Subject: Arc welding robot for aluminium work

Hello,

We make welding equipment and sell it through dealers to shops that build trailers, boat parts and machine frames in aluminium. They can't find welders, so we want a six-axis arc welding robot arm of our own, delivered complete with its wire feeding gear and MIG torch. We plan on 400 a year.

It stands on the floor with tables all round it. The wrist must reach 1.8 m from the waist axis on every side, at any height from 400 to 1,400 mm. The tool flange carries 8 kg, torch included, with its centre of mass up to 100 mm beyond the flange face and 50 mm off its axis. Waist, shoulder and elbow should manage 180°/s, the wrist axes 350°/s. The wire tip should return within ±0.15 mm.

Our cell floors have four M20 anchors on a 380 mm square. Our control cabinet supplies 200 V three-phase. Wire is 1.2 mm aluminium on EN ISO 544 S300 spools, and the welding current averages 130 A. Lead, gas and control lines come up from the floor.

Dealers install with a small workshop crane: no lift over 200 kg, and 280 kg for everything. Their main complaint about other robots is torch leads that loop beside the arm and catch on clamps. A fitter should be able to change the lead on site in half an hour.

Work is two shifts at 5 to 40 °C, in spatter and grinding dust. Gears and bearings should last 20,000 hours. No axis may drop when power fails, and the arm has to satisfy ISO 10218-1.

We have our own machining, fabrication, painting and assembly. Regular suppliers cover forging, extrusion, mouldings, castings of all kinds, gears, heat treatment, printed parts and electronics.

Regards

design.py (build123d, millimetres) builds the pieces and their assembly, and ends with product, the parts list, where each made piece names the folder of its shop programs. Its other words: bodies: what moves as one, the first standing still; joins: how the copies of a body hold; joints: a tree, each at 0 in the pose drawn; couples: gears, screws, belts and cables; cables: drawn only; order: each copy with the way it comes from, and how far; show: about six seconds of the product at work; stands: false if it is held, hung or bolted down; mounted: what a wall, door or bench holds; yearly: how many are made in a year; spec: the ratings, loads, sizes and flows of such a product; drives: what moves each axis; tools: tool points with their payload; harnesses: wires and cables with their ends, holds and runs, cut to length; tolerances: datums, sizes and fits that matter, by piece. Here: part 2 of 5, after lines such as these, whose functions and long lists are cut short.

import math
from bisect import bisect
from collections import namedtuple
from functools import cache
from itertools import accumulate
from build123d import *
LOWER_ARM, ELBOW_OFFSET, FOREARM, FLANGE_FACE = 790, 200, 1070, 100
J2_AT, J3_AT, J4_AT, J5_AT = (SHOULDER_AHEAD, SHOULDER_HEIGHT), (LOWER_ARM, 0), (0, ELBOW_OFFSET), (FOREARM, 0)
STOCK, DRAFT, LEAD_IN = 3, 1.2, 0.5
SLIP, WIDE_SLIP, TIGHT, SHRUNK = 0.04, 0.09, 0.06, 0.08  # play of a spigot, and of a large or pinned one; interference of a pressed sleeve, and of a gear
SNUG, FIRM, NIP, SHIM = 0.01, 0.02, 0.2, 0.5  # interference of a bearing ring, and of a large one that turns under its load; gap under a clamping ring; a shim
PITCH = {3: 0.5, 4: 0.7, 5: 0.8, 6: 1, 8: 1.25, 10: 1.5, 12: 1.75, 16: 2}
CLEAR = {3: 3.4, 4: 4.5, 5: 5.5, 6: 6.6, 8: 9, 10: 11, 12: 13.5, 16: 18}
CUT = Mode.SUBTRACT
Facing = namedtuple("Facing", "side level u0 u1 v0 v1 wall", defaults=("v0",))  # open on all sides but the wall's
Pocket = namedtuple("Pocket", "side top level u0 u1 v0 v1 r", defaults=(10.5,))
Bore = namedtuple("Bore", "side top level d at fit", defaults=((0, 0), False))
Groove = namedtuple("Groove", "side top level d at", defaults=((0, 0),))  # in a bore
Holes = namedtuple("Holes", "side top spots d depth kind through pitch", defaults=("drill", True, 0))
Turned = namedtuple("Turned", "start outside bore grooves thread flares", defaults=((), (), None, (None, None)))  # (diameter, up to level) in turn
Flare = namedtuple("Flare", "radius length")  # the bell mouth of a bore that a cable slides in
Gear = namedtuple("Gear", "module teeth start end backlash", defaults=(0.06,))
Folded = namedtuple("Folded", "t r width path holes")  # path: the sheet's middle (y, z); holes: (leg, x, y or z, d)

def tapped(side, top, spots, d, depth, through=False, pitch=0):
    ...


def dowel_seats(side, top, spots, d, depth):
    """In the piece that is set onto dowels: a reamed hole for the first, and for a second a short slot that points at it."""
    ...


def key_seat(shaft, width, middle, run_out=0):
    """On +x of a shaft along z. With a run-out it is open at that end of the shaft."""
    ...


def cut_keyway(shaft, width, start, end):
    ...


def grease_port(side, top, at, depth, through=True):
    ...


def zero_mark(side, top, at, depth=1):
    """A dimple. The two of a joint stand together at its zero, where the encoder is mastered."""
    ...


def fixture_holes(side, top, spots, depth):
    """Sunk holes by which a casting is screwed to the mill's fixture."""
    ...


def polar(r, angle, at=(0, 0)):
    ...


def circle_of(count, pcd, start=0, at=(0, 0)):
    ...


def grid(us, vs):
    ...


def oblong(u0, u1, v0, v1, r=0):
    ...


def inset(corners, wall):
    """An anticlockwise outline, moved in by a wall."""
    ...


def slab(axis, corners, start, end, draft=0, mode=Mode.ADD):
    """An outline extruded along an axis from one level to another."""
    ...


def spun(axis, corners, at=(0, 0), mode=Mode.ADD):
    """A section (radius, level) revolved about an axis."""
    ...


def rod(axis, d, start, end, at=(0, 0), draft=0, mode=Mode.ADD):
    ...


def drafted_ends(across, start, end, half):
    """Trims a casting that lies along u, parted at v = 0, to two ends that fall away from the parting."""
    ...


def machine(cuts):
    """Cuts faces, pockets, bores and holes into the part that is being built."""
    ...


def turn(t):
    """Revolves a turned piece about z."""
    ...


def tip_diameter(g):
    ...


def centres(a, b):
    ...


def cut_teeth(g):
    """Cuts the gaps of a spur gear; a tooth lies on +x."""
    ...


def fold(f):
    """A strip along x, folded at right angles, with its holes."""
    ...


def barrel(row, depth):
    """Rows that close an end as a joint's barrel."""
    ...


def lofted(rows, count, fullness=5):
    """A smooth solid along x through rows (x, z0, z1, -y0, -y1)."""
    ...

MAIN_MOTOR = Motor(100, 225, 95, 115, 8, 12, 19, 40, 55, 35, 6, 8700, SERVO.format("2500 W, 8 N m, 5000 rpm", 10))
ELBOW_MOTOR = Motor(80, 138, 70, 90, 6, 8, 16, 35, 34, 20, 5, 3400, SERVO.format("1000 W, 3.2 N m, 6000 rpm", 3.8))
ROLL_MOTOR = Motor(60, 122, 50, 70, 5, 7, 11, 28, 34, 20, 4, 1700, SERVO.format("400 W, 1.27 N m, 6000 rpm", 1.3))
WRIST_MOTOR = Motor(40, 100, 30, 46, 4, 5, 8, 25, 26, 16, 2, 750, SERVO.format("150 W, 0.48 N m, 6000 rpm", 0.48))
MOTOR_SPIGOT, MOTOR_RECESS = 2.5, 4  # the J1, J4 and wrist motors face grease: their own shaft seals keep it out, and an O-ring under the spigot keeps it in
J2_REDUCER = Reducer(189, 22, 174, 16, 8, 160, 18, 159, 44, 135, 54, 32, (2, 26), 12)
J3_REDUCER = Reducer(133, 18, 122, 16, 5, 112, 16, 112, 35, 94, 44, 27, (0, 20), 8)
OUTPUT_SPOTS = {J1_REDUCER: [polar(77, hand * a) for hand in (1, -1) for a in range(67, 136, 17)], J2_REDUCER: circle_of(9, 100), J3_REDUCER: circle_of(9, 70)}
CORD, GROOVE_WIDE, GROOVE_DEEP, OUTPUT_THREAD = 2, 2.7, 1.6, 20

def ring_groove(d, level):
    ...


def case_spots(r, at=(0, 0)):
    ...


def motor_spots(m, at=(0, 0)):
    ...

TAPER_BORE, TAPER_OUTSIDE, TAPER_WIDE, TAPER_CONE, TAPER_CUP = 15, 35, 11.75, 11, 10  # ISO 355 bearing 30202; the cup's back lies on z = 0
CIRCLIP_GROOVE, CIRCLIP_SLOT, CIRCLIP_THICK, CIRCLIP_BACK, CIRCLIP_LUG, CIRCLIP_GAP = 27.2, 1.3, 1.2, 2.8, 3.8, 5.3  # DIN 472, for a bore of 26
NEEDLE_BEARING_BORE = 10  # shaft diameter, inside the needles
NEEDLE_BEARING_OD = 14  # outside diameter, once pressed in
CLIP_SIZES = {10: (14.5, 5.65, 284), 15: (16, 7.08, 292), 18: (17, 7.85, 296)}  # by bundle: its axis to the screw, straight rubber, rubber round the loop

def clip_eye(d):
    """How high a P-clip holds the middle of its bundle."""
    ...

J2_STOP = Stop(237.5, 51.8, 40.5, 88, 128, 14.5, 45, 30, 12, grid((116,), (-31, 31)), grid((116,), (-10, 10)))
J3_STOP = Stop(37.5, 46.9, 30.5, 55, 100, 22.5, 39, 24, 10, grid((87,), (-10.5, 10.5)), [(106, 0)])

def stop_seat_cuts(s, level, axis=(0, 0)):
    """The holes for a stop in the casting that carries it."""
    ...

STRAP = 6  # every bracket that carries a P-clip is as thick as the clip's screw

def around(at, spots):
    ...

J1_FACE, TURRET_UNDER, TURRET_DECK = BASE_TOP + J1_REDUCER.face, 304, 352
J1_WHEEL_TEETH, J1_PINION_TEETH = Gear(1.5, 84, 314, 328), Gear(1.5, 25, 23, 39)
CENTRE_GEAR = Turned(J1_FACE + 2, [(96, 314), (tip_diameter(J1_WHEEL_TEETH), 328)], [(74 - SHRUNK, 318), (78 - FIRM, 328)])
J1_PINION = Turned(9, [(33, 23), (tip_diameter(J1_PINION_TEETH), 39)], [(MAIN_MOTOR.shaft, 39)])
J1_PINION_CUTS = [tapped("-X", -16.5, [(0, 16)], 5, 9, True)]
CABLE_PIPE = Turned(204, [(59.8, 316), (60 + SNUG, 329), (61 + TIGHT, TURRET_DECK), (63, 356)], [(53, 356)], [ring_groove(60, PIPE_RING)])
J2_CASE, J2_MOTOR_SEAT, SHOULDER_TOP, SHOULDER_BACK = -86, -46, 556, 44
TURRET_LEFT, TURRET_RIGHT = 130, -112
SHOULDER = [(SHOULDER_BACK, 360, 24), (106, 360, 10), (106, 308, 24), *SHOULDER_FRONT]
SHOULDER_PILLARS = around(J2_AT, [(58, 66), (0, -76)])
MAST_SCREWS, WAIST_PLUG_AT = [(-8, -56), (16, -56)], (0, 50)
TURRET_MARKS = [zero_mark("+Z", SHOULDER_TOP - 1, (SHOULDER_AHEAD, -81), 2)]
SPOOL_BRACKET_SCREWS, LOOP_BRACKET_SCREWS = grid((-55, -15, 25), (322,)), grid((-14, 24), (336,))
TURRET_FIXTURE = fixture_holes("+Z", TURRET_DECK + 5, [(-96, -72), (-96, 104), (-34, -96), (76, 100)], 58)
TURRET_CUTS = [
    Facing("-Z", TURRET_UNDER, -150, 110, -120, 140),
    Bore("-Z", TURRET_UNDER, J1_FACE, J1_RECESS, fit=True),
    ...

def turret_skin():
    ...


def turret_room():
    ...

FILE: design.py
def make_turret():
    with BuildPart() as turret:
        add(turret_skin())
        add(turret_room(), mode=CUT)
        machine(TURRET_FIXTURE + TURRET_CUTS + TURRET_MARKS)
    return turret.part


def make_j1_centre_gear():
    with BuildPart() as gear:
        turn(CENTRE_GEAR)
        cut_teeth(J1_WHEEL_TEETH)
    return gear.part


def make_j1_pinion():
    with BuildPart() as gear:
        turn(J1_PINION)
        cut_teeth(J1_PINION_TEETH)
        cut_keyway(MAIN_MOTOR.shaft, MAIN_MOTOR.key, 0, MAIN_MOTOR.reach)
        machine(J1_PINION_CUTS)
    return gear.part


def make_cable_pipe():
    with BuildPart() as pipe:
        turn(CABLE_PIPE)
    return pipe.part


COVER_WALL, COVER_GAP, SHOULDER_COVER_FACE = 3, 1, 188


def shoulder_cover_body(wall=0):
    with BuildPart() as body:
        slab("Y", inset(SHOULDER, wall), COVER_GAP, SHOULDER_COVER_FACE - wall, 2.1)
        fillet(body.edges().group_by(Axis.Y)[-1], 15 - wall)
    return body.part


def make_shoulder_cover():
    with BuildPart() as cover:
        add(shoulder_cover_body())
        add(shoulder_cover_body(COVER_WALL), mode=CUT)
        slab("X", [(0, 462), (84, 468, 12), (84, 514, 12), (0, 520)], SHOULDER_BACK - 5, SHOULDER_BACK + 15, mode=CUT)  # cable way
        machine([Holes("+Y", SHOULDER_COVER_FACE, SHOULDER_PILLARS, CLEAR[5], COVER_WALL)])
    return cover.part


def pillar(length, stud, reach):
    undercut = (round(stud - 1.4 * PITCH[stud], 1), -2, 0)
    return Turned(-reach, [(stud, 0), (2 * stud, length)], grooves=[undercut], thread=(stud, -reach, -2)), [tapped("+Z", length, [(0, 0)], 5, 12)]


SHOULDER_PILLAR, SHOULDER_PILLAR_CUTS = pillar(SHOULDER_COVER_FACE - COVER_WALL - J2_MOTOR_SEAT, 8, 13)


@cache
def make_shoulder_cover_pillar():
    with BuildPart() as post:
        turn(SHOULDER_PILLAR)
        machine(SHOULDER_PILLAR_CUTS)
    return post.part


# The mast clamps the harness over the pipe; the loop bracket takes it and the welding lines past the lower arm
MAST_FACE, LOOP_SHELF = -34, 304
MAST = Folded(STRAP, STRAP, (-18, 28), [(-66, TURRET_DECK + STRAP / 2), (MAST_FACE - STRAP / 2, TURRET_DECK + STRAP / 2), (MAST_FACE - STRAP / 2, 436)], [])
MAST_CUTS = [tapped("+Y", MAST_FACE, [(17, 424)], 6, STRAP, True), Holes("-Z", TURRET_DECK, MAST_SCREWS, CLEAR[6], STRAP)]
LOOP_BRACKET = Folded(STRAP, STRAP, (-32, SHOULDER_BACK), [(-300, LOOP_SHELF - STRAP / 2), (TURRET_RIGHT - STRAP / 2, LOOP_SHELF - STRAP / 2), (TURRET_RIGHT - STRAP / 2, 349)],
                      [(1, x, z, CLEAR[8]) for x, z in LOOP_BRACKET_SCREWS])
LOOP_TONGUE = [(SHOULDER_BACK, -300), (104, -300, 6), (104, -228, 20), (SHOULDER_BACK, -150)]
LOOP_CLIPS = [(-18, -220), (90, -288), (90, -244)]
LOOP_BRACKET_CUTS = [tapped("+Z", LOOP_SHELF, LOOP_CLIPS, 6, STRAP, True)]


def make_cable_mast():
    with BuildPart() as bracket:
        fold(MAST)
        machine(MAST_CUTS)
    return bracket.part


def make_loop_bracket():
    with BuildPart() as bracket:
        slab("Z", LOOP_TONGUE, LOOP_SHELF - STRAP, LOOP_SHELF)
        fold(LOOP_BRACKET)
        machine(LOOP_BRACKET_CUTS)
    return bracket.part


# ---------------------------------------------------------------- lower arm

ARM_IN, ARM_OUT, ARM_WALL = -140, -210, 8
ARM_MID, HUB_FACE, PAD_FACE, PLUG_FACE = (ARM_IN + ARM_OUT) / 2, ARM_IN + 4, ARM_OUT - 4, ARM_IN + 1
ARM_ROWS = [(-92, -92, 92), (12, -92, 91), (90, -84, 78), (158, -72, 65), (235, -58, 54), (320, -47, 52), (410, -42, 53), (520, -42, 52),
            (635, -52, 50), (725, -62, 53), (778, -64, 63), (854, -64, 64)]  # x, lower edge, upper edge
CORE_HOLES, CABLE_WINDOWS, WINDOW_LONG, WINDOW_WIDE = [(320, 4), (580, 4)], (213, 603), 60, 32
# Standing upright, the arm is twisted by up to 960 N m of J1's torque: its side walls swell round the core holes and windows
SIDE_WALLS = [(8, 8), (8, 13), (9, 14), (11, 11), (11, 11), (12, 17), (12, 18), (10, 12)]  # inner and outer, at each hollow row
RAILS, RAIL_SCREWS = (128, 480, 688), (-18, 18)
J2_WEB, J3_WEB, J2_STOP_FACE, J3_STOP_FACE = -160, -156, -104, -112
ARM_PAD, J3_LUG = oblong(222, 248, -34, 30, 4), (LOWER_ARM - 99, LOWER_ARM - 71)
ARM_MARKS = [zero_mark("+Y", J2_STOP_FACE, (110, 0)), zero_mark("+Y", J3_STOP_FACE, (LOWER_ARM - 76, 0))]
ARM_FIXTURE = fixture_holes("+Y", HUB_FACE + STOCK, [(0, 0), J3_AT], 31)
ARM_CUTS = [
    Facing("+Y", J2_STOP_FACE, 95, 131, -45, 45),
    Bore("+Y", HUB_FACE + STOCK + 1, HUB_FACE, 160),
    Bore("+Y", HUB_FACE + STOCK + 1, HUB_FACE, 118, J3_AT),
    Bore("+Y", HUB_FACE, ARM_IN, J2_REDUCER.output, fit=True),
    Bore("+Y", HUB_FACE, ARM_IN, J3_REDUCER.output, J3_AT, True),
    *[Bore("+Y", PLUG_FACE + STOCK, PLUG_FACE, 54, at) for at in CORE_HOLES],
    *[Bore("+Y", PLUG_FACE, ARM_IN - 15, 34, at) for at in CORE_HOLES],
    Holes("+Y", ARM_IN, OUTPUT_SPOTS[J2_REDUCER], CLEAR[12], 23),
    Holes("+Y", ARM_IN, around(J3_AT, OUTPUT_SPOTS[J3_REDUCER]), CLEAR[8], 19),
    Facing("-Y", PAD_FACE, 110, 710, -45, 35),
    Bore("-Y", J2_WEB - STOCK - 1, J2_WEB, 125),
    Bore("-Y", J3_WEB - STOCK - 1, J3_WEB, 88, J3_AT),
    tapped("-Y", J2_WEB, [(0, 0)], 10, 20, True, 1),
    tapped("-Y", J3_WEB, [J3_AT], 10, 16, True, 1),
    tapped("-Y", PAD_FACE, grid(RAILS, RAIL_SCREWS), 6, 22, True),
]


@cache
def lower_arm_skin():
    rows = [(*row, -ARM_IN, -ARM_OUT) for row in ARM_ROWS]
    with BuildPart() as skin:
        add(lofted(barrel(rows[0], 92) + rows[1:-1] + barrel(rows[-1], -64)[::-1], 48))
        rod("Y", 152, ARM_IN - 14, HUB_FACE + STOCK, draft=3)
        rod("Y", 110, ARM_IN - 14, HUB_FACE + STOCK, J3_AT, 3)
        slab("Y", oblong(99, 127, -J2_STOP.lug, J2_STOP.lug, 3), ARM_IN - 4, J2_STOP_FACE + STOCK, DRAFT)
        slab("Y", oblong(*J3_LUG, -J3_STOP.lug, J3_STOP.lug, 3), ARM_IN - 4, J3_STOP_FACE, DRAFT)
        slab("Y", ARM_PAD, ARM_IN - 4, ARM_IN + 1.5, 10)
        for at in CORE_HOLES:
            rod("Y", 50, ARM_IN - 4, PLUG_FACE + 2, at, 10)
        for x in RAILS:
            slab("Y", oblong(x - 12, x + 12, -28, 28, 8), ARM_OUT + 5, PAD_FACE - 2, 5)
    return skin.part


@cache
def hub_recesses():
    with BuildPart() as room:
        for web, r, at in ((J2_WEB, 65, (0, 0)), (J3_WEB, 47, J3_AT)):
            spun("Y", [(0, web - STOCK), (r, web - STOCK, 3), (r + 2, ARM_MID), (r + 1, ARM_OUT - 20), (0, ARM_OUT - 20)], at)
    return room.solids()


@cache
def lower_arm_room():
    rows = [(x, low + ARM_WALL, high - ARM_WALL, inner - ARM_IN, -ARM_OUT - outer) for (x, low, high), (inner, outer) in zip(ARM_ROWS[2:-2], SIDE_WALLS)]
    with BuildPart() as room:
        add(lofted(rows, 20))
        for at in CORE_HOLES:
            rod("Y", 31, ARM_MID, ARM_IN + 22, at, 2)
        for x in CABLE_WINDOWS:
            slab("Y", oblong(x - WINDOW_LONG / 2, x + WINDOW_LONG / 2, -WINDOW_WIDE / 2, WINDOW_WIDE / 2, WINDOW_WIDE / 2 - 0.5), ARM_MID, ARM_OUT - 20, 2)
    return room.part


def make_lower_arm():
    with BuildPart() as arm:
        add(lower_arm_skin())
        add([lower_arm_room(), *hub_recesses()], mode=CUT)
        machine(ARM_FIXTURE + ARM_CUTS + ARM_MARKS)
    return arm.part


@cache
def make_core_plug():
    with BuildPart() as plug:
        spun("Z", [(0, -3), (14, -3), (14, -13), (16.5, -13), (17.8, -10), (17, -10), (17, 0), (20.5, 0), (19.5, 2), (12, 2), (11, -1), (0, -1)])
    return plug.part


RAIL_CLIPS = (-38, 38)
RAIL_CUTS = [tapped("+Z", STRAP, grid((0,), RAIL_CLIPS), 6, STRAP, True)]


@cache
def make_cable_rail():
    with BuildPart() as rail:
        slab("Z", oblong(-11, 11, -49, 49, 6), 0, STRAP)
        machine([Holes("+Z", STRAP, grid((0,), RAIL_SCREWS), CLEAR[6], STRAP), *RAIL_CUTS])
    return rail.part


# ---------------------------------------------------------------- elbow housing and J4

J3_CASE, J3_MOTOR_SEAT, FEEDER_DECK, NECK_UNDER, GEARBOX_UNDER = -96, -60, 73, 112, 78
DRUM_BACK, DRUM_FRONT, DRUM_RADIUS, DRUM_BORE = 82, 196, 78, 126
DRUM_NECK, DRUM_NECK_HALF, NECK_ROOT, SIDE_WALL_TOP = (85, 173), 62, 12, 124
J4_PINION_TEETH, J4_WHEEL_TEETH = Gear(1, 25, 7, 19), Gear(1, 35, 86, 96)
J4_HYPOID_AT = (122, 37)
J4_MOTOR_AT = (J4_HYPOID_AT[0] - centres(J4_PINION_TEETH, J4_WHEEL_TEETH), J4_HYPOID_AT[1])
ELBOW_UNDER = [(-69, -75.5, 69), (134, -56, 20), (134, 16, 6), (188, 16, 20)]
# The neck carries the whole forearm: on the arm's side it spreads out to the side wall, and its roots blend into two thick, slanted walls
NECK_SIDE = [(DRUM_NECK[1], 115, NECK_ROOT), (DRUM_NECK[1], ELBOW_OFFSET, 6), (DRUM_NECK[0], ELBOW_OFFSET, 6), (DRUM_NECK[0], 118, NECK_ROOT)]
NECK_SPREAD = [(-DRUM_NECK_HALF, ELBOW_OFFSET), (J3_CASE + STOCK, SIDE_WALL_TOP + 1, 3), (J3_CASE - 2 * STOCK, SIDE_WALL_TOP), (J3_CASE - 2 * STOCK, ELBOW_OFFSET)]
ELBOW_SIDE = [*ELBOW_UNDER, (200, 94, 10), *NECK_SIDE, (46, FEEDER_DECK + 4, 6), (-69, FEEDER_DECK + 4, 69)]
ELBOW_HOLLOW = [(-62, -68, 62), (127, -50, 13), (127, 23, 13), (182, 23, 13), (188, 73, 16), (150, 104, 20), (116, 104, 30), (66, 53, 16), (-62, 53, 50)]
J3_OUTLET = grease_port("-X", -68, (-77, 0), 11, False)
ELBOW_PORT_CUTS = [Holes("-X", J3_OUTLET.top, J3_OUTLET.spots, 9, 26, "sunk", False), J3_OUTLET]
ELBOW_MARKS = [zero_mark("-Z", -68, (0, -91), 2), zero_mark("+X", DRUM_FRONT, polar(58.5, 112.5, J4_AT))]
ELBOW_PILLARS, DECK_SCREWS, SHELF_CLIP_AT = [(51, -32), (51, 32)], grid((8, 29), (-62, -14)), (-12, -53)
GEARBOX_SCREWS, CARTRIDGE_SCREWS, CAP_SCREWS = [(155, 17), (150, 72), (96, 75)], circle_of(4, 51, 45), circle_of(6, 140, 30)
DRUM_PLUG_AT, DRUM_PLUG_SEAT = (122, 223), 69
ELBOW_CLIP_SEAT, ELBOW_CLIP_AT, DRESS_CLIPS = -72, (140, 48), [(166, 74), (124, 74)]
# The harness comes in through a grommet, in line with the clip behind it
GROMMET_AT, GROMMET_LEVEL = (ELBOW_CLIP_AT[0] + CLIP_SIZES[15][0], ELBOW_CLIP_SEAT + clip_eye(15)), 20.8
GROMMET_HOLE, GROMMET_BORE, GROMMET_WALL, GROMMET_LIP = 32, 16, 7, 3
ELBOW_CUTS = [
    Facing("-Y", J3_CASE, -72, 204, -78, SIDE_WALL_TOP + 4),
    Bore("-Y", J3_CASE, J3_CASE + J3_REDUCER.sunk + 1, J3_REDUCER.spigot, fit=True),
    Bore("-Y", J3_CASE + J3_REDUCER.sunk + 1, J3_CASE + 28, 40, fit=True),
    Bore("-Y", J3_CASE + 28, J3_MOTOR_SEAT, 34),
    tapped("-Y", J3_CASE, case_spots(J3_REDUCER), 5, 14),
    *stop_seat_cuts(J3_STOP, J3_CASE),
    tapped("-Y", J3_CASE, DRESS_CLIPS, 6, 14, True),
    Pocket("+Y", J3_MOTOR_SEAT + STOCK + 1, J3_MOTOR_SEAT, -42, 61, -42, 42),
    Bore("+Y", J3_MOTOR_SEAT, J3_MOTOR_SEAT - MOTOR_RECESS, ELBOW_MOTOR.spigot, fit=True),
    Pocket("+Y", ELBOW_CLIP_SEAT + STOCK, ELBOW_CLIP_SEAT, 124, 174, 33, 63),
    tapped("+Y", ELBOW_CLIP_SEAT, [ELBOW_CLIP_AT], 6, 12),
    Holes("+Y", DRUM_RADIUS, [DRUM_PLUG_AT], 15, DRUM_RADIUS - DRUM_PLUG_SEAT, "flat"),  # DIN 3852-1 seat for the sealing ring
    tapped("+Y", DRUM_PLUG_SEAT, [DRUM_PLUG_AT], 10, 20, True, 1),
    tapped("+Y", J3_MOTOR_SEAT, motor_spots(ELBOW_MOTOR), 6, 13.5),
    tapped("+Y", J3_MOTOR_SEAT, ELBOW_PILLARS, 6, 11.5),
    Bore("-X", DRUM_BACK - 5, DRUM_BACK, 2 * DRUM_RADIUS + 4, J4_AT),
    Bore("-X", DRUM_BACK, 104, DRUM_BORE, J4_AT, True),
    Bore("-X", 157, 166, 118, J4_AT),
    Bore("-X", 166, 181 + SHIM, 115 - SHRUNK, J4_AT, True),  # housing and cap are warmed to take the J4 bearings, whose seats stay tight in work
    Holes("-X", 44, [(-40, 93)], 24, 84, "flat"),  # way out for the wrist cables
    tapped("-X", DRUM_BACK, around(J4_AT, CAP_SCREWS), 5, 14),
    Facing("+X", DRUM_FRONT, -102, 66, 60, 266),
    Bore("+X", DRUM_FRONT, 183, 110, J4_AT, True),
    Facing("-Z", NECK_UNDER, 80, 176, 1, 90),
    Bore("-Z", NECK_UNDER, 138, 42, J4_HYPOID_AT, True),
    Holes("-Z", 138, [J4_HYPOID_AT], 22, 28, "flat"),
    Bore("-Z", 15, 30, GROMMET_HOLE, GROMMET_AT),
    tapped("-Z", NECK_UNDER, GEARBOX_SCREWS, 6, 13),
    tapped("-Z", NECK_UNDER, around(J4_HYPOID_AT, CARTRIDGE_SCREWS), 4, 12.5),
    Pocket("+Z", FEEDER_DECK + 6, FEEDER_DECK, -40, 43, -108, 12),
    tapped("+Z", FEEDER_DECK, DECK_SCREWS, 8, 14),
    tapped("+Z", FEEDER_DECK, [SHELF_CLIP_AT], 6, 12),
]


@cache
def elbow_skin():
    with BuildPart() as skin:
        slab("Y", ELBOW_SIDE, 0, J3_CASE - STOCK, DRAFT)
        slab("X", NECK_SPREAD, 0, DRUM_FRONT, mode=CUT)
        with BuildPart():
            spun("X", [(0, DRUM_BACK - 5), (DRUM_RADIUS, DRUM_BACK - 5), (DRUM_RADIUS, 140, 60), (60, DRUM_FRONT + 5), (0, DRUM_FRONT + 5)], J4_AT)
            drafted_ends("Z", DRUM_BACK - 4, DRUM_FRONT + 3.5, 80)
        slab("Y", oblong(*DRUM_NECK, NECK_UNDER - 4, 176, 6), 0, DRUM_NECK_HALF, DRAFT)  # the neck's near half
        slab("Y", oblong(86, 163, NECK_UNDER - 3.9, 134, 4), 0, 84, DRAFT)  # foot for the J4 gear housing
    return skin.part


@cache
def elbow_room():
    with BuildPart() as room:
        slab("Y", ELBOW_HOLLOW, 0, -82, DRAFT)
        slab("Y", oblong(127, 171, 36, 60, 9), -83, ELBOW_CLIP_SEAT + 2, 8, CUT)  # pad for the clip
        slab("Z", [(-80, J3_MOTOR_SEAT + STOCK), (98, J3_MOTOR_SEAT + STOCK, 4), (100, -90), (-80, -90)], -80, 120, mode=CUT)
        slab("Y", ELBOW_HOLLOW, 0, 25, 12)
    return room.part


@cache
def drum_room():
    with BuildPart() as room:
        spun("X", [(0, 58), (60, 60), (60, 100), (62, 102), (62, 154), (56, 160), (51, 163), (51, 218), (0, 220)], J4_AT)
    return room.part


def make_elbow_housing():
    with BuildPart() as housing:
        add(elbow_skin())
        add(elbow_room(), mode=CUT)
        add(drum_room(), mode=CUT)
        machine(ELBOW_PORT_CUTS + ELBOW_CUTS + ELBOW_MARKS)
    return housing.part


ELBOW_COVER_FACE, ELBOW_COVER_EDGE = 86, 5
ELBOW_COVER_PLAN = [(-100, -20), (240, -20), (157, 76, 10), (106, 76, 8), (70, 96), (-100, 96)]  # the slanted front, and the step up to the J3 motor
ELBOW_PILLAR, ELBOW_PILLAR_CUTS = pillar(ELBOW_COVER_FACE - COVER_WALL - J3_MOTOR_SEAT, 6, 10)


def elbow_cover_body(wall=0):
    with BuildPart() as body:
        slab("Y", inset([*ELBOW_UNDER, (197, 76, 20), (-69, 66.5, 68)], wall), COVER_GAP, ELBOW_COVER_FACE - wall, 4)
        fillet(body.edges().group_by(Axis.Y)[-1], 12 - wall)
        slab("Z", inset(ELBOW_COVER_PLAN, wall), -100, 100, mode=Mode.INTERSECT)
        fillet(body.edges(Select.NEW), ELBOW_COVER_EDGE - wall)
    return body.part


def make_elbow_cover():
    with BuildPart() as cover:
        add(elbow_cover_body())
        add(elbow_cover_body(COVER_WALL), mode=CUT)
        slab("Z", [(56, 0), (165, 0), (160, 40, 3), (128, 44, 3), (124, 70, 3), (60, 70, 3)], 58, 80, mode=CUT)  # clears the J4 motor
        machine([Holes("+Y", ELBOW_COVER_FACE, ELBOW_PILLARS, CLEAR[5], COVER_WALL)])
    return cover.part


@cache
def make_elbow_cover_pillar():
    with BuildPart() as post:
        turn(ELBOW_PILLAR)
        machine(ELBOW_PILLAR_CUTS)
    return post.part


def make_elbow_grommet():
    groove, rim, wall, end = GROMMET_HOLE / 2, GROMMET_HOLE / 2 + GROMMET_LIP, GROMMET_WALL / 2, GROMMET_WALL / 2 + GROMMET_LIP
    barb = [(groove, wall), (groove + GROMMET_LIP / 2, wall), (groove - 1, end), (GROMMET_BORE / 2, end, 6)]
    with BuildPart() as grommet:
        spun("Z", [*barb, (GROMMET_BORE / 2, -end, 6), (rim, -end, 2), (rim, -wall), (groove, -wall)])
    return grommet.part


GEARBOX, GEARBOX_VENT_AT = oblong(56, 162, 2, 84, 10), (88, 92)
# The J4 pinion thrusts with 2900 N at peak torque: two taper roller bearings back to back take it, in a cartridge that four screws draw to the elbow housing with 14 kN
# The gear housing is centred on the cartridge's flange, and an O-ring round that flange seals the split between the housings
CARTRIDGE_START, CARTRIDGE_FOOT, CARTRIDGE_END, CARTRIDGE_FLANGE = 106, 107, 136, 60
GEARBOX_CUTS = [
    Bore("+Z", NECK_UNDER, NECK_UNDER - GROOVE_DEEP, CARTRIDGE_FLANGE + 2 * GROOVE_WIDE, J4_HYPOID_AT),
    Bore("+Z", NECK_UNDER - GROOVE_DEEP, CARTRIDGE_FOOT - 5, CARTRIDGE_FLANGE, J4_HYPOID_AT, True),
    Bore("+Z", CARTRIDGE_FOOT - 5, 84, 39, J4_HYPOID_AT),
    Holes("+Z", NECK_UNDER, GEARBOX_SCREWS, CLEAR[6], NECK_UNDER - GEARBOX_UNDER),
    Bore("-Z", GEARBOX_UNDER, GEARBOX_UNDER + MOTOR_RECESS, ROLL_MOTOR.spigot, J4_MOTOR_AT, True),
    Bore("-Z", GEARBOX_UNDER + MOTOR_RECESS, 99, 30, J4_MOTOR_AT),
    Bore("-Z", 99, 105, 25, J4_MOTOR_AT),
    Holes("-Z", 105, [J4_MOTOR_AT], 13, 2, "flat"),
    tapped("-Z", GEARBOX_UNDER, motor_spots(ROLL_MOTOR, J4_MOTOR_AT), 5, 11),
    tapped("+Y", 84, [GEARBOX_VENT_AT], 6, 10),
    Holes("+Y", 73, [GEARBOX_VENT_AT], 4.2, 24),
]
CARTRIDGE = Turned(CARTRIDGE_FOOT, [(CARTRIDGE_FLANGE - SLIP, NECK_UNDER), (42 - SLIP, CARTRIDGE_END)],
                   [(TAPER_OUTSIDE - FIRM, CARTRIDGE_START + TAPER_WIDE), (30, CARTRIDGE_END - TAPER_WIDE), (TAPER_OUTSIDE - FIRM, CARTRIDGE_END)])
CARTRIDGE_CUTS = [Holes("-Z", CARTRIDGE_FOOT, CARTRIDGE_SCREWS, CLEAR[4], NECK_UNDER - CARTRIDGE_FOOT)]
J4_PINION = Turned(7, [(tip_diameter(J4_PINION_TEETH), 19), (22, 26.5)], [(ROLL_MOTOR.shaft, 26.5)])
J4_PINION_CUTS = [tapped("-X", -11, [(0, 22.7)], 4, 6, True)]
J4_WHEEL_KEY, J4_WHEEL_END = (12, 4, 91.5), 97
J4_WHEEL = Turned(86, [(tip_diameter(J4_WHEEL_TEETH), 96), (20, J4_WHEEL_END)], [(J4_WHEEL_KEY[0] - FIRM, J4_WHEEL_END)])
TUBE_START, TUBE, TUBE_FLATS, TUBE_WALL, TUBE_FLANGE, TUBE_BORE, TUBE_SPIGOT, TUBE_PCD = 198, 211, 92, 5, 20, 50, 54, 72
# Four M8 on hardened washers hold each joint of the forearm. They are locked and drawn to 25 N m: 17 kN each, 150 MPa on the casting
SMALL_WASHER, WASHER_SEAT, TUBE_RECESS = (8.4, 15, 1.6), 15.5, 5  # ISO 7092
TUBE_PIN = (6, 16)  # a spring pin keeps each joint of the forearm from turning
J4_SHAFT = Turned(70, [(60 + FIRM, 98), (66, 136), (68, 146), (98, 168), (90 + FIRM, TUBE_START)], [(52, TUBE_START - 4), (TUBE_SPIGOT, TUBE_START)])
J4_RING_SCREWS = circle_of(8, 81)


def tube_pin_hole(side, face, angle):
    return Holes(side, face, [polar(TUBE_PCD / 2, angle)], TUBE_PIN[0], TUBE_PIN[1] / 2 + 0.5, "flat")


J4_SHAFT_CUTS = [tapped("+Z", TUBE_START, circle_of(4, TUBE_PCD, 22.5), 8, 21), tube_pin_hole("+Z", TUBE_START, 45), tapped("-Z", 146, J4_RING_SCREWS, 5, 12)]
J4_FRONT_BEARING, J4_REAR_BEARING, J4_REAR_SEAT = (90, 115, 13), (60, 85, 13), 85
CAP_BACK, CAP_RING, GUARD_SCREWS = 73, 89, circle_of(3, 104, 90)
J4_CAP = Turned(CAP_BACK, [(152, DRUM_BACK), (DRUM_BORE - WIDE_SLIP, 98)], [(80, 81), (73, J4_REAR_SEAT - SHIM), (J4_REAR_BEARING[1] - TIGHT, 98)], [ring_groove(DRUM_BORE, CAP_RING)])
J4_CAP_CUTS = [Holes("-Z", CAP_BACK, CAP_SCREWS, 9.5, 5, "flat"), Holes("-Z", CAP_BACK + 5, CAP_SCREWS, CLEAR[5], 4), tapped("-Z", CAP_BACK, GUARD_SCREWS, 4, 10)]
# A pipe stands in the guard and leads the torch cable through the forearm; the wrist motors' cables wind round its outside
GUARD_DEPTH, GUIDE_PIPE, GUIDE_BORE, GUIDE_START, GUIDE_END, BUNDLE_SLOT = 22, 28, 25, 18, 634, 12
GUARD_WALL, GUARD_ROOT = 2.5, 1.3  # the radius at the roots of its socket and bosses


def make_j4_gear_housing():
    with BuildPart() as housing:
        slab("Z", GEARBOX, GEARBOX_UNDER, NECK_UNDER)
        machine(GEARBOX_CUTS)
    return housing.part


def make_j4_bearing_cartridge():
    with BuildPart() as sleeve:
        turn(CARTRIDGE)
        machine(CARTRIDGE_CUTS)
    return sleeve.part


def make_j4_motor_pinion():
    with BuildPart() as gear:
        turn(J4_PINION)
        cut_teeth(J4_PINION_TEETH)
        cut_keyway(ROLL_MOTOR.shaft, ROLL_MOTOR.key, 0, ROLL_MOTOR.reach)
        machine(J4_PINION_CUTS)
    return gear.part


def make_j4_spur_wheel():
    with BuildPart() as gear:
        turn(J4_WHEEL)
        cut_teeth(J4_WHEEL_TEETH)
        cut_keyway(*J4_WHEEL_KEY[:2], J4_WHEEL.start, J4_WHEEL_END)
    return gear.part


def make_j4_shaft():
    with BuildPart() as shaft:
        turn(J4_SHAFT)
        machine(J4_SHAFT_CUTS)
    return shaft.part


def make_j4_bearing_cap():
    with BuildPart() as cap:
        turn(J4_CAP)
        machine(J4_CAP_CUTS)
    return cap.part


def cable_guard_body(wall=0):
    with BuildPart() as body:
        spun("Z", [(0, 0), (76 - wall, 0), (70 - wall, GUARD_DEPTH - wall, 12 - wall), (0, GUARD_DEPTH - wall)])
    return body.part


def make_cable_guard():
    with BuildPart() as guard:
        add(cable_guard_body())
        add(cable_guard_body(GUARD_WALL), mode=CUT)
        for at in GUARD_SCREWS:
            rod("Z", 9.5, GUARD_DEPTH - 1, 0, at, 1)
            fillet(guard.edges(Select.NEW), GUARD_ROOT)
            rod("Z", 5.2, 0, GUARD_DEPTH, at, 1, CUT)
        rod("Z", GUIDE_PIPE + 5.4, GUARD_DEPTH - 1, 8, draft=1)
        fillet(guard.edges(Select.NEW), GUARD_ROOT)
        rod("Z", GUIDE_PIPE + 0.5, 0, GUARD_DEPTH, draft=0.5, mode=CUT)
        slab("Z", oblong(0, GUIDE_PIPE / 2 + BUNDLE_SLOT, -BUNDLE_SLOT / 2, BUNDLE_SLOT / 2, 5), 0, GUARD_DEPTH, 1, CUT)
    return guard.part


# Hypoid pairs are bought lapped together; shims set each pinion's depth and each ring's backlash. Their teeth are drawn as the pitch surfaces
def make_j4_ring_gear():
    with BuildPart() as gear:
        turn(Turned(130.5, [(120, 146)], [(92, 136), (68 + SLIP, 146)]))
        machine([Holes("-Z", 136, J4_RING_SCREWS, CLEAR[5], 10)])
    return gear.part


J4_SHANK = Turned(J4_WHEEL.start - 1, [(J4_WHEEL_KEY[0], J4_WHEEL_END), (TAPER_BORE, CARTRIDGE_END + SHIM), (20, 139.5), (16.9, 173)], thread=(TAPER_BORE, J4_WHEEL_END, CARTRIDGE_START + 0.5))

def make_hypoid_pinion(shank, key):
    with BuildPart() as pinion:
        turn(shank)
        machine([key_seat(*key)])
    return pinion.part


# ---------------------------------------------------------------- forearm and wrist

TUBE_CUTS = [
    Facing("+X", TUBE, -54, 54, -54, 54),
    Bore("+X", TUBE, TUBE - TUBE_RECESS, TUBE_SPIGOT, fit=True),
    Bore("+X", TUBE - TUBE_RECESS, TUBE - TUBE_FLANGE, TUBE_BORE, fit=True),
    tube_pin_hole("+X", TUBE, 67.5),
    Holes("+X", TUBE, circle_of(4, TUBE_PCD), WASHER_SEAT, TUBE_FLANGE + 1),  # for the screws and their driver
    Holes("+X", TUBE_FLANGE + 3, circle_of(4, TUBE_PCD), WASHER_SEAT, 3, "flat"),
    tapped("+X", TUBE, circle_of(4, TUBE_PCD, 45), 8, TUBE_FLANGE + 1, True),
    Bore("-X", -3, TUBE_FLANGE + 2, TUBE_BORE, fit=True),
    Holes("-X", 0, circle_of(4, TUBE_PCD), CLEAR[8], TUBE_FLANGE + 2),
    tube_pin_hole("-X", 0, 22.5),
]
TUBE_MARKS = [zero_mark("+Z", 49.5, (6, 0), 1.5)]


def octagon(flats, r, start=0):
    return [(*p, r) for p in circle_of(8, flats / math.cos(math.pi / 8), start)]


@cache
def tube_skin():
    with BuildPart() as skin:
        slab("X", octagon(TUBE_FLATS, 8), -8, TUBE + 5)
        drafted_ends("Y", -6, TUBE + STOCK, 60)
    return skin.part


def flange_core(start, inner):
    """The cables slide through the flanges: each hole is bored smooth, and runs out in this cast flare."""
    r, way = TUBE_BORE / 2 - 2, math.copysign(1, inner - start)
    spun("X", [(0, start), (r, start + way), (r, inner - 10 * way), (r + 5, inner), (r + 5, inner + way), (0, inner + way)])


@cache
def tube_room():
    with BuildPart() as room:
        slab("X", octagon(TUBE_FLATS - 2 * TUBE_WALL, 3), TUBE_FLANGE + 2, TUBE - TUBE_FLANGE)
        flange_core(-36, TUBE_FLANGE + 2)
        flange_core(TUBE + 31, TUBE - TUBE_FLANGE)
    return room.part


def spigot_end(face):
    """Turns the rear end of a casting down to its face and spigot."""
    r = (TUBE_SPIGOT - SLIP) / 2
    spun("X", [(0, face - 3), (r - LEAD_IN, face - 3), (r, face - 3 + LEAD_IN), (r, face), (62, face), (62, face - 10), (0, face - 10)], mode=CUT)


@cache
def make_forearm_tube():
    with BuildPart() as tube:
        add(tube_skin())
        add(tube_room(), mode=CUT)
        spigot_end(0)
        machine(TUBE_CUTS + TUBE_MARKS)
    return tube.part


WRIST_START, WRIST_MOUTH = TUBE_START + 2 * TUBE, 830
BAY_FLOOR, BAY_IN, WRIST_IN, WRIST_OUT, WRIST_HUB, SIDE_COVER = -48, -58, -70, -126, 44, 3
WRIST_SIDE = [(WRIST_START + 2, -48), (950, -48, 80), (1005, -41, 80), (FOREARM + WRIST_HUB, -46, WRIST_HUB - 0.1), (FOREARM + WRIST_HUB, 46, WRIST_HUB - 0.1), (1005, 41, 80), (950, 48, 80), (WRIST_START + 2, 48)]
WRIST_PLAN = [(WRIST_START + 3, -30), (WRIST_START + 3, -50, 4), (680, WRIST_OUT - STOCK - 1), (1130, WRIST_OUT - STOCK - 1), (1130, WRIST_IN + STOCK), (980, WRIST_IN + STOCK, 20),
              (962, BAY_IN + 1, 20), (WRIST_MOUTH + 1, BAY_IN + 1, 6), (WRIST_MOUTH - 6, -30)]
COVER_BOSSES = grid((700, 780, 937), (-41, 41)) + grid((975,), (-39.5, 39.5))
SIDE_SCREWS = COVER_BOSSES + [polar(39.7, a, J5_AT) for a in (-100, -35, 35, 100)]
HATCH_FACE, GEAR_COVER_FACE, HATCH, HATCH_SCREWS = -56.5, -28, (870, 950), grid((880, 910, 940), (-34, 34))
CARRIER_SEAT, CARRIER_SCREWS, CARRIER_DOWELS = -88, grid((972, 998), (1,)), grid((964, 1018), (-19,))
# The motor plate seals in a milled rib, and shuts the greased gear room off from the motors and their plugs
MOTOR_FACE, CARRIER_BACK, RIB_FLOOR, RIB_HALF = 899, 907, -63.3, 42.7
WRIST_INLET, WRIST_OUTLET = grease_port("+Z", 52, (926, -75), 10), grease_port("+X", FOREARM + WRIST_HUB, (-112, 0), 9)
WRIST_CLIP_AT, WRIST_CLIP_SEAT, WRIST_SCREWS = (728, -13), -76, circle_of(4, TUBE_PCD, 22.5)
# A bush keeps the torch cable off the edge of the forearm's mouth. It lies against the shoulder of a bored seat, with a set screw in its groove
BUSH, BUSH_SEAT, BUSH_GROOVE, BUSH_SCREW_AT, BUSH_BOSS = 80, 781, 76, (789, 0), -63
BUSH_MOUTH = WRIST_MOUTH - 1  # the cast mouth falls away with the draft, so it is spot-faced for the bore's lead-in
CABLE_BUSH = Turned(BUSH_SEAT, [(BUSH - WIDE_SLIP, WRIST_MOUTH - 1)], [(60, WRIST_MOUTH - 1)], [(BUSH_GROOVE, BUSH_SCREW_AT[0] - 3.2, BUSH_SCREW_AT[0] + 3.2)], flares=[Flare(45, 22)] * 2)
# The forearm turns about the guide pipe's end in a slit bush, whose collar is shut in the last joint; the motor cables pass through the slit
GUIDE_BUSH_END = GUIDE_END + 10
GUIDE_BUSH = Turned(WRIST_START - TUBE_RECESS + NIP, [(TUBE_SPIGOT - 0.4, WRIST_START - 3), (TUBE_BORE + SHRUNK, GUIDE_BUSH_END)], [(GUIDE_PIPE + 0.4, GUIDE_END + 2), (GUIDE_BORE, GUIDE_BUSH_END)],
                    flares=(Flare(9, 7), Flare(12, 6)))
GUIDE_BUSH_CUTS = [Pocket("-X", -TUBE_SPIGOT / 2, -10, -BUNDLE_SLOT / 2, BUNDLE_SLOT / 2, GUIDE_BUSH.start - BUNDLE_SLOT, GUIDE_BUSH_END + BUNDLE_SLOT, BUNDLE_SLOT / 2)]
# The J5 bearing goes in from the head's side, against a ledge. Its retainer is sunk flush behind the head, carries the seal and is bedded on liquid gasket
J5_BEARING, J5_RETAINER_SCREWS, J5_RECESS, J5_THROAT = (40, 65, 10), circle_of(12, 72, 15), 80, 58
J5_SEAT, J5_NIP, J5_ROOM_FLOOR = 78, 0.08, 93  # the split outer ring stands out of its bore by the nip, and the screws, drawn to 1.7 N m, press it shut
J5_LEDGE = J5_SEAT + J5_BEARING[2]
WRIST_ARM_CUTS = [
    Facing("-Y", WRIST_OUT, 670, 1120, -52, 52),
    Bore("-Y", WRIST_OUT, -J5_ROOM_FLOOR, 72, J5_AT),
    Bore("-Y", -J5_ROOM_FLOOR, WRIST_IN + 4, J5_THROAT, J5_AT),
    *[Pocket("-Y", -J5_ROOM_FLOOR - STOCK - 1, floor, start, end, -28, 34.3, 6.5) for floor, start, end in ((-J5_ROOM_FLOOR, 1018, 1044), (CARRIER_SEAT, 946, 1034))],
    Pocket("-Y", WRIST_OUT, RIB_FLOOR, MOTOR_FACE - 12, CARRIER_BACK + 12, -RIB_HALF, RIB_HALF),
    Bore("-Y", WRIST_CLIP_SEAT - STOCK, WRIST_CLIP_SEAT, 30, WRIST_CLIP_AT),
    tapped("-Y", WRIST_OUT, SIDE_SCREWS, 4, 9),
    tapped("-Y", CARRIER_SEAT, CARRIER_SCREWS, 6, 12.5),
    Holes("-Y", CARRIER_SEAT, CARRIER_DOWELS, 4, 6, "ream", False),
    tapped("-Y", WRIST_CLIP_SEAT, [WRIST_CLIP_AT], 6, 12),
    tapped("-Y", BUSH_BOSS, [BUSH_SCREW_AT], 6, 26, True),
    Pocket("+Y", WRIST_IN + 6, WRIST_IN, 984, 1130, -60, 60),
    Bore("+Y", WRIST_IN, -J5_SEAT - J5_NIP, J5_RECESS, J5_AT, True),
    Bore("+Y", -J5_SEAT - J5_NIP, -J5_LEDGE, J5_BEARING[1], J5_AT, True),
    Pocket("+Y", HATCH_FACE + 5, HATCH_FACE, HATCH[0] - 10, HATCH[1] + 10, -52, 52),
    Pocket("+Y", HATCH_FACE, BAY_IN - 8, 914, 940, -26, 26, 6.5),
    tapped("+Y", -J5_SEAT - J5_NIP, around(J5_AT, J5_RETAINER_SCREWS), 3, 7),
    tapped("+Y", WRIST_IN, grid((1000,), (-25, 25)), 4, 8),  # for a cable guide
    tapped("+Y", HATCH_FACE, HATCH_SCREWS, 4, 9, True),
    Bore("-X", WRIST_START - 3, WRIST_START + TUBE_FLANGE + 2, TUBE_BORE, fit=True),
    Holes("-X", WRIST_START, WRIST_SCREWS, CLEAR[8], TUBE_FLANGE + 2),
    tube_pin_hole("-X", WRIST_START, 135),
    Bore("+X", WRIST_MOUTH + 1, BUSH_MOUTH, BUSH + 4),
    Bore("+X", BUSH_MOUTH, BUSH_SEAT, BUSH, fit=True),
    Holes("+X", WRIST_START + TUBE_FLANGE + 3, WRIST_SCREWS, WASHER_SEAT, 3, "flat"),
]
WRIST_JIG_CUTS = [WRIST_INLET, WRIST_OUTLET, zero_mark("+Z", WRIST_HUB + 0.5, (FOREARM, -74), 1.5)]


@cache
def wrist_skin():
    ridged = octagon(TUBE_FLATS, 8, 22.5)
    ridged = ridged[:4] + [(-TUBE_FLATS / 2 - 0.4, 0)] + ridged[4:] + [(TUBE_FLATS / 2 + 0.4, 0)]  # draft from the parting
    with BuildPart() as skin:
        for end in (50, -50):
            slab("Z", WRIST_PLAN, 0, end, DRAFT)
        slab("Y", WRIST_SIDE, 0, -140, mode=Mode.INTERSECT)
        rod("Z", 20, 44, WRIST_INLET.top, WRIST_INLET.spots[0], 5)
        for end in (40, -40):
            slab("Z", oblong(HATCH[0] - 2, HATCH[1] + 2, BAY_IN - 4, HATCH_FACE + STOCK, 2), 0, end, DRAFT)
        with BuildPart():
            slab("X", ridged, WRIST_START - 8, WRIST_MOUTH + 3)
            drafted_ends("Y", WRIST_START - 6, WRIST_MOUTH, 60)
    return skin.part


@cache
def wrist_room():
    with BuildPart() as room:
        slab("Z", [(646, -63), (646, -70), (689, -126), (689, -131), (1060, -131), (1060, -J5_ROOM_FLOOR - STOCK), (1030, -J5_ROOM_FLOOR - STOCK, 3),
                   (1020, CARRIER_SEAT - 4, 3), (956, CARRIER_SEAT - 4, 3), (956, -63, 3)], -43, 43)
        slab("Y", [(640, -43), (952, -43), (1005, -35), (1040, -35), (1058, -24), (1058, 24), (1040, 35), (1005, 35), (952, 43), (640, 43)], 0, -140, mode=Mode.INTERSECT)
        rod("Y", 66, -J5_ROOM_FLOOR - STOCK, -131, J5_AT)
        for x, z in COVER_BOSSES:
            slab("Y", oblong(x - 5, x + 5, *sorted((z - math.copysign(4.5, z), 2 * z)), 4), -60, -131, mode=CUT)
        slab("X", [(-60, -44), (-60, 44), (-132, 44), (-132, 40.5), (-65.5, 40.5), (-65.5, -40.5), (-132, -40.5), (-132, -44)], MOTOR_FACE - 4, CARRIER_BACK + 4, mode=CUT)  # the rib
        slab("Y", oblong(650, WRIST_MOUTH - 10, -34, 34, 10), -66, BAY_FLOOR, 3)  # thins the wall between tube and motor bay
        rod("Y", 18, BAY_FLOOR, BUSH_BOSS, BUSH_SCREW_AT, 3, CUT)
        rod("Y", 23, BAY_FLOOR, WRIST_CLIP_SEAT - 2, WRIST_CLIP_AT, 3, CUT)
        slab("Y", oblong(646, 712, -16, 16, 8), -30, -66)  # way for the motor cables
        slab("X", octagon(TUBE_FLATS - 2 * TUBE_WALL, 3, 22.5), WRIST_START + TUBE_FLANGE + 2, BUSH_SEAT - 6)
        rod("X", BUSH - 2 * STOCK, BUSH_SEAT - 6, WRIST_MOUTH + 3)
        for at in WRIST_SCREWS:
            rod("X", WASHER_SEAT + 1.5, BUSH_SEAT - 6, WRIST_MOUTH + 3, at)  # ways for the screws and their driver
        flange_core(WRIST_START - 36, WRIST_START + TUBE_FLANGE + 2)
    return room.part


def make_wrist_arm():
    with BuildPart() as arm:
        add(wrist_skin())
        add(wrist_room(), mode=CUT)
        spigot_end(WRIST_START)
        machine(WRIST_ARM_CUTS + WRIST_JIG_CUTS)
    return arm.part


def make_cable_bush():
    with BuildPart() as bush:
        turn(CABLE_BUSH)
    return bush.part


def make_guide_pipe():
    with BuildPart() as pipe:
        spun("Z", oblong(GUIDE_BORE / 2, GUIDE_PIPE / 2, GUIDE_START, GUIDE_END))
    return pipe.part


def make_guide_pipe_bush():
    with BuildPart() as bush:
        turn(GUIDE_BUSH)
        machine(GUIDE_BUSH_CUTS)
    return bush.part


def make_wrist_side_cover():
    """Like the gear cover and the head, it is bedded on liquid gasket"""
    with BuildPart() as cover:
        slab("Y", [(679, -48, 3), *WRIST_SIDE[1:-1], (679, 48, 3)], WRIST_OUT, WRIST_OUT - SIDE_COVER)
        machine([Holes("+Y", WRIST_OUT, SIDE_SCREWS, CLEAR[4], SIDE_COVER)])
    return cover.part


def wrist_gear_cover_body(wall=0):
    with BuildPart() as body:
        slab("Y", inset(oblong(*HATCH, -39, 39, 9), wall), HATCH_FACE, GEAR_COVER_FACE - wall, 2)
        fillet(body.edges().group_by(Axis.Y)[-1], 7 - wall)
        for x, z in HATCH_SCREWS:
            notch = oblong(x - 4.2 - 12 * (x < 900), x + 4.2 + 12 * (x > 920), *sorted((z - math.copysign(4.2, z), 2 * z)), 4)
            slab("Y", inset(notch, -wall), HATCH_FACE + COVER_WALL - wall, GEAR_COVER_FACE + 1, -2, CUT)
    return body.part


def make_wrist_gear_cover():
    with BuildPart() as cover:
        add(wrist_gear_cover_body())
        add(wrist_gear_cover_body(COVER_WALL), mode=CUT)
        machine([Holes("+Y", HATCH_FACE + COVER_WALL, HATCH_SCREWS, CLEAR[4], COVER_WALL)])
    return cover.part


# Both wrist motors, spur pairs and hypoid pinions sit on one carrier, which drops into the wrist arm
WRIST_PINION_TEETH, WRIST_WHEEL_TEETH = Gear(1, 18, 16, 25), Gear(1, 24, 916, 924)
WRIST_CENTRES = centres(WRIST_PINION_TEETH, WRIST_WHEEL_TEETH)
WRIST_HYPOIDS, WRIST_MESHES = [(-105.5, 16), (-111, -12)], (13.8, -25.4)  # J5, J6
WRIST_MOTORS = [polar(WRIST_CENTRES, mesh, at) for at, mesh in zip(WRIST_HYPOIDS, WRIST_MESHES)]
WRIST_MOTOR_SCREWS = [spot for at, corner in zip(WRIST_MOTORS, (1, 0)) for spot in motor_spots(WRIST_MOTOR, at)[corner::2]]
MOTOR_PLATE_SEAT, MOTOR_PLATE_DOWELS = oblong(WRIST_OUT, RIB_FLOOR, -RIB_HALF, RIB_HALF, 0.3), [(-117, 34), (-118, -32)]
MOTOR_PLATE, SEAL_GROOVE, SEAL_LEVEL = inset(MOTOR_PLATE_SEAT, 0.3), inset(MOTOR_PLATE_SEAT, GROOVE_DEEP), (MOTOR_FACE + CARRIER_BACK) / 2
MOTOR_PLATE_CUTS = [
    *[Bore("-X", MOTOR_FACE, MOTOR_FACE + MOTOR_RECESS, WRIST_MOTOR.spigot, at, True) for at in WRIST_MOTORS],
    *[Bore("-X", MOTOR_FACE + MOTOR_RECESS, CARRIER_BACK + 0.5, 22, at) for at in WRIST_MOTORS],
    Holes("+X", CARRIER_BACK, WRIST_MOTOR_SCREWS, CLEAR[4], CARRIER_BACK - MOTOR_FACE),
    *dowel_seats("+X", CARRIER_BACK, MOTOR_PLATE_DOWELS, 4, 5),
]
# At peak torque the J5 pinion thrusts with 3000 N, the J6 pinion with 320 N. Each runs in two angular contact bearings, back to back, and its tail in a floating one
PinionMount = namedtuple("PinionMount", "at pair tail tip")
J5_MOUNT, J6_MOUNT = MOUNTS = [PinionMount(WRIST_HYPOIDS[0], (10, 30, 9), (8, 22, 7), FOREARM - 19), PinionMount(WRIST_HYPOIDS[1], (10, 22, 6), (8, 16, 5), FOREARM - 7)]
TAIL_BEARING, CARRIER_STEP, PAIR_FACE, CARRIER_IN, CARRIER_OUT, CARRIER_LOW, CARRIER_HIGH = 940, 950, 1026, -64.5, -125.5, -26, 33.5
CARRIER_FRONT, SPUR_ROOM = PAIR_FACE - NIP, 926
CARRIER_SIDE = [(CARRIER_BACK, -42), (923, -42, 2), (939, CARRIER_LOW, 9), (CARRIER_FRONT, CARRIER_LOW, 1), (CARRIER_FRONT, CARRIER_HIGH, 1), (931.5, CARRIER_HIGH, 9), (923, 42, 2), (CARRIER_BACK, 42)]
PINION_RETAINER, PINION_RETAINER_SCREWS = 3, [(-92.5, 0), (-120.5, 29), (-120.5, 0.5)]


def pair_back(mount):
    return PAIR_FACE - 2 * mount.pair[2]


CARRIER_CUTS = [
    Pocket("+Y", CARRIER_IN, CARRIER_SEAT, CARRIER_STEP, 1045, -56, 56),
    Holes("+Y", CARRIER_IN, grid((921,), (-19, 19)), 12, 22, "flat"),  # to see the spur teeth by
    Holes("+Y", CARRIER_SEAT, CARRIER_SCREWS, CLEAR[6], 30),
    *dowel_seats("+Y", CARRIER_SEAT, CARRIER_DOWELS, 4, 7),
    Pocket("-Y", CARRIER_OUT, -101, CARRIER_BACK - 10, TAIL_BEARING - 2, -18, 22, 6.2),  # for the wheels' keys and set screws
    Holes("-Y", CARRIER_OUT, CARRIER_SCREWS, 11, 8.5, "flat"),
    *[cut for m in MOUNTS for cut in (
        Bore("+X", CARRIER_FRONT, pair_back(m), m.pair[1] - SNUG, m.at, True),
        Holes("+X", pair_back(m), [m.at], 19, 9.5, "flat"),
        Holes("+X", pair_back(m) - 9.5, [m.at], 12, pair_back(m) - 9.5 - TAIL_BEARING),
        Bore("-X", CARRIER_BACK, SPUR_ROOM, 28, m.at),
        Holes("-X", SPUR_ROOM, [m.at], m.tail[1] + 2, TAIL_BEARING - SPUR_ROOM, "flat"),
        Bore("-X", TAIL_BEARING, TAIL_BEARING + m.tail[2] + 0.5, m.tail[1], m.at, True))],
    *[Bore("-X", CARRIER_BACK, SPUR_ROOM, 22, at) for at in WRIST_MOTORS],
    tapped("+X", CARRIER_FRONT, PINION_RETAINER_SCREWS, 4, 10.5),
    tapped("-X", CARRIER_BACK, WRIST_MOTOR_SCREWS, 4, 13.5),
    Holes("-X", CARRIER_BACK, MOTOR_PLATE_DOWELS, 4, 7.5, "ream", False),
]
PINION_RETAINER_CUTS = [Holes("+X", PAIR_FACE + PINION_RETAINER, PINION_RETAINER_SCREWS, CLEAR[4], PINION_RETAINER)]
WRIST_PINION = Turned(8, [(15, 16), (tip_diameter(WRIST_PINION_TEETH), 25)], [(WRIST_MOTOR.shaft, 25)])
WRIST_PINION_CUTS = [tapped("-X", -7.5, [(0, 12)], 3, 5, True)]  # keys carry the torque of all small gears; set screws keep them from sliding
WRIST_WHEEL_KEY = (8, 2, 924.5)
WRIST_WHEEL = Turned(916, [(tip_diameter(WRIST_WHEEL_TEETH), 924), (15, 939), (12.4, TAIL_BEARING)], [(WRIST_WHEEL_KEY[0], TAIL_BEARING)])
WRIST_WHEEL_CUTS = [tapped("+X", 7.5, [(0, 934)], 3, 5, True)]


def wrist_shank(m):
    thread = pair_back(m) - 8.5
    return Turned(WRIST_WHEEL.start, [(m.tail[0], TAIL_BEARING + m.tail[2]), (9, thread), (m.pair[0], PAIR_FACE + SHIM), (15, PAIR_FACE + PINION_RETAINER), (10.9, m.tip)],
                  thread=(m.pair[0], thread, pair_back(m) + 0.5))


def make_wrist_motor_plate():
    with BuildPart() as plate:
        slab("X", MOTOR_PLATE, MOTOR_FACE, SEAL_LEVEL - GROOVE_WIDE / 2)
        slab("X", SEAL_GROOVE, MOTOR_FACE, CARRIER_BACK)
        slab("X", MOTOR_PLATE, SEAL_LEVEL + GROOVE_WIDE / 2, CARRIER_BACK)
        machine(MOTOR_PLATE_CUTS)
    return plate.part


def make_motor_plate_seal():
    with BuildPart() as seal:
        slab("X", inset(MOTOR_PLATE_SEAT, GROOVE_DEEP - CORD), SEAL_LEVEL - CORD / 2, SEAL_LEVEL + CORD / 2)
        slab("X", SEAL_GROOVE, MOTOR_FACE, CARRIER_BACK, mode=CUT)
    return seal.part


def make_wrist_pinion_carrier():
    with BuildPart() as carrier:
        slab("Y", CARRIER_SIDE, CARRIER_IN, CARRIER_OUT)
        machine(CARRIER_CUTS)
    return carrier.part


def make_pinion_bearing_retainer():
    with BuildPart() as plate:
        slab("X", oblong(CARRIER_OUT, CARRIER_SEAT - 0.3, CARRIER_LOW, CARRIER_HIGH, 3), PAIR_FACE, PAIR_FACE + PINION_RETAINER)
        for m, d in zip(MOUNTS, (25, 19)):
            rod("X", d, PAIR_FACE, PAIR_FACE + PINION_RETAINER, m.at, mode=CUT)
        machine(PINION_RETAINER_CUTS)
    return plate.part


@cache
def make_wrist_motor_pinion():
    with BuildPart() as gear:
        turn(WRIST_PINION)
        cut_teeth(WRIST_PINION_TEETH)
        cut_keyway(WRIST_MOTOR.shaft, WRIST_MOTOR.key, 0, WRIST_MOTOR.reach)
        machine(WRIST_PINION_CUTS)
    return gear.part


@cache
def make_wrist_spur_wheel():
    with BuildPart() as gear:
        turn(WRIST_WHEEL)
        cut_teeth(WRIST_WHEEL_TEETH)
        cut_keyway(*WRIST_WHEEL_KEY[:2], WRIST_WHEEL.start, TAIL_BEARING)
        machine(WRIST_WHEEL_CUTS)
    return gear.part


# Along the J5 axis, levels count outward from the wrist centre
# The ground mitres are shimmed to 0.02 of backlash. The spur pair has 0.08, for the wheel's shrink fit, the quench and the centres: 8 minutes of arc at the flange in all
MITRE_BACKLASH, J6_BACKLASH = 0.01, 0.04  # off each gear's teeth
J6_PINION_TEETH, J6_WHEEL_TEETH = Gear(1, 18, 48, 57, J6_BACKLASH), Gear(1, 72, 48, 56, J6_BACKLASH)
LAY_AT = (-centres(J6_PINION_TEETH, J6_WHEEL_TEETH), 0)
MITRE_MODULE, MITRE_TEETH, MITRE_FACE, MITRE_OUTSIDE, MITRE_FRONT, MITRE_BACK = 1.5, 20, 7, 31, 10.5, 21.5
LAY_BEARING, LAY_SEAT = (10, 26, 8), MITRE_BACK + SHIM  # an end screw clamps mitre, shim and inner rings; a circlip holds the outer rings
CROSS_SEAT, LAY_SHOULDER = LAY_SEAT - LAY_AT[0], LAY_SEAT + 2 * LAY_BEARING[2]
CROSS_SHOULDER, NEEDLE_SEAT, J6_RING_WEB = CROSS_SEAT + LAY_BEARING[2], 81.9, 113
LAY_KEY, CROSS_KEY, J6_RING_KEY = ((LAY_BEARING[0], 3, level) for level in (16, 16 - LAY_AT[0], 107))
HEAD_SCREWS = [polar(26, a) for a in (55, 125, 235, 305)]
J5_FLANGE, J5_SEAL_LAND, J5_RING_PCD, J5_RING_HUB = 62.5, 45, 32, 46
J5_RING_PINS, J5_RING_SCREWS = circle_of(2, J5_RING_PCD), [spot for a in (45, 90, 135) for spot in circle_of(2, J5_RING_PCD, a)]
J5_SHAFT = Turned(J5_FLANGE, [(64 - SLIP, 69), (J5_SEAL_LAND, J5_SEAT), (J5_BEARING[0], 91.9)], [(LAY_BEARING[1] - SNUG, CROSS_SHOULDER), (21, 78.5), (12, NEEDLE_SEAT), (NEEDLE_BEARING_OD - SNUG, 91.9)])
J5_SHAFT_CUTS = [
    tapped("-Z", J5_FLANGE, HEAD_SCREWS, 5, 6.5, True),
    Holes("-Z", J5_FLANGE, circle_of(15, 35.5), 6, 13.5, "flat"),  # they keep the wrist light
    Groove("-Z", CROSS_SEAT - CIRCLIP_SLOT, CROSS_SEAT, CIRCLIP_GROOVE),
    tapped("+Z", 91.9, J5_RING_SCREWS, 4, 9.5),
    Holes("+Z", 91.9, J5_RING_PINS, 4, 7, "flat"),
]
J5_RETAINER, J5_SCREW_SEAT = Turned(-WRIST_IN, [(J5_RECESS - WIDE_SLIP, J5_SEAT)], [(J5_THROAT, J5_SEAT)]), 74
J5_RETAINER_CUTS = [Holes("-Z", -WRIST_IN, J5_RETAINER_SCREWS, 6, J5_SCREW_SEAT + WRIST_IN, "flat"), Holes("-Z", J5_SCREW_SEAT, J5_RETAINER_SCREWS, CLEAR[3], J5_SEAT - J5_SCREW_SEAT)]
CROSS_SHAFT = Turned(MITRE_FRONT + NIP - LAY_AT[0], [(10 + SNUG, CROSS_SHOULDER), (14, 78), (NEEDLE_BEARING_BORE, J6_RING_WEB - SHIM)])
CROSS_SHAFT_ENDS = [tapped("-Z", CROSS_SHAFT.start, [(0, 0)], 4, 11.5), tapped("+Z", J6_RING_WEB - SHIM, [(0, 0)], 4, 10)]
CROSS_SHAFT_CUTS = [key_seat(*CROSS_KEY, -4), key_seat(*J6_RING_KEY, 4)]


def make_j5_shaft():
    with BuildPart() as shaft:
        turn(J5_SHAFT)
        machine(J5_SHAFT_CUTS)
    return shaft.part


def make_j5_bearing_retainer():
    with BuildPart() as ring:
        turn(J5_RETAINER)
        machine(J5_RETAINER_CUTS)
    return ring.part


def make_j6_cross_shaft():
    with BuildPart() as shaft:
        turn(CROSS_SHAFT)
        machine(CROSS_SHAFT_ENDS + CROSS_SHAFT_CUTS)
    return shaft.part
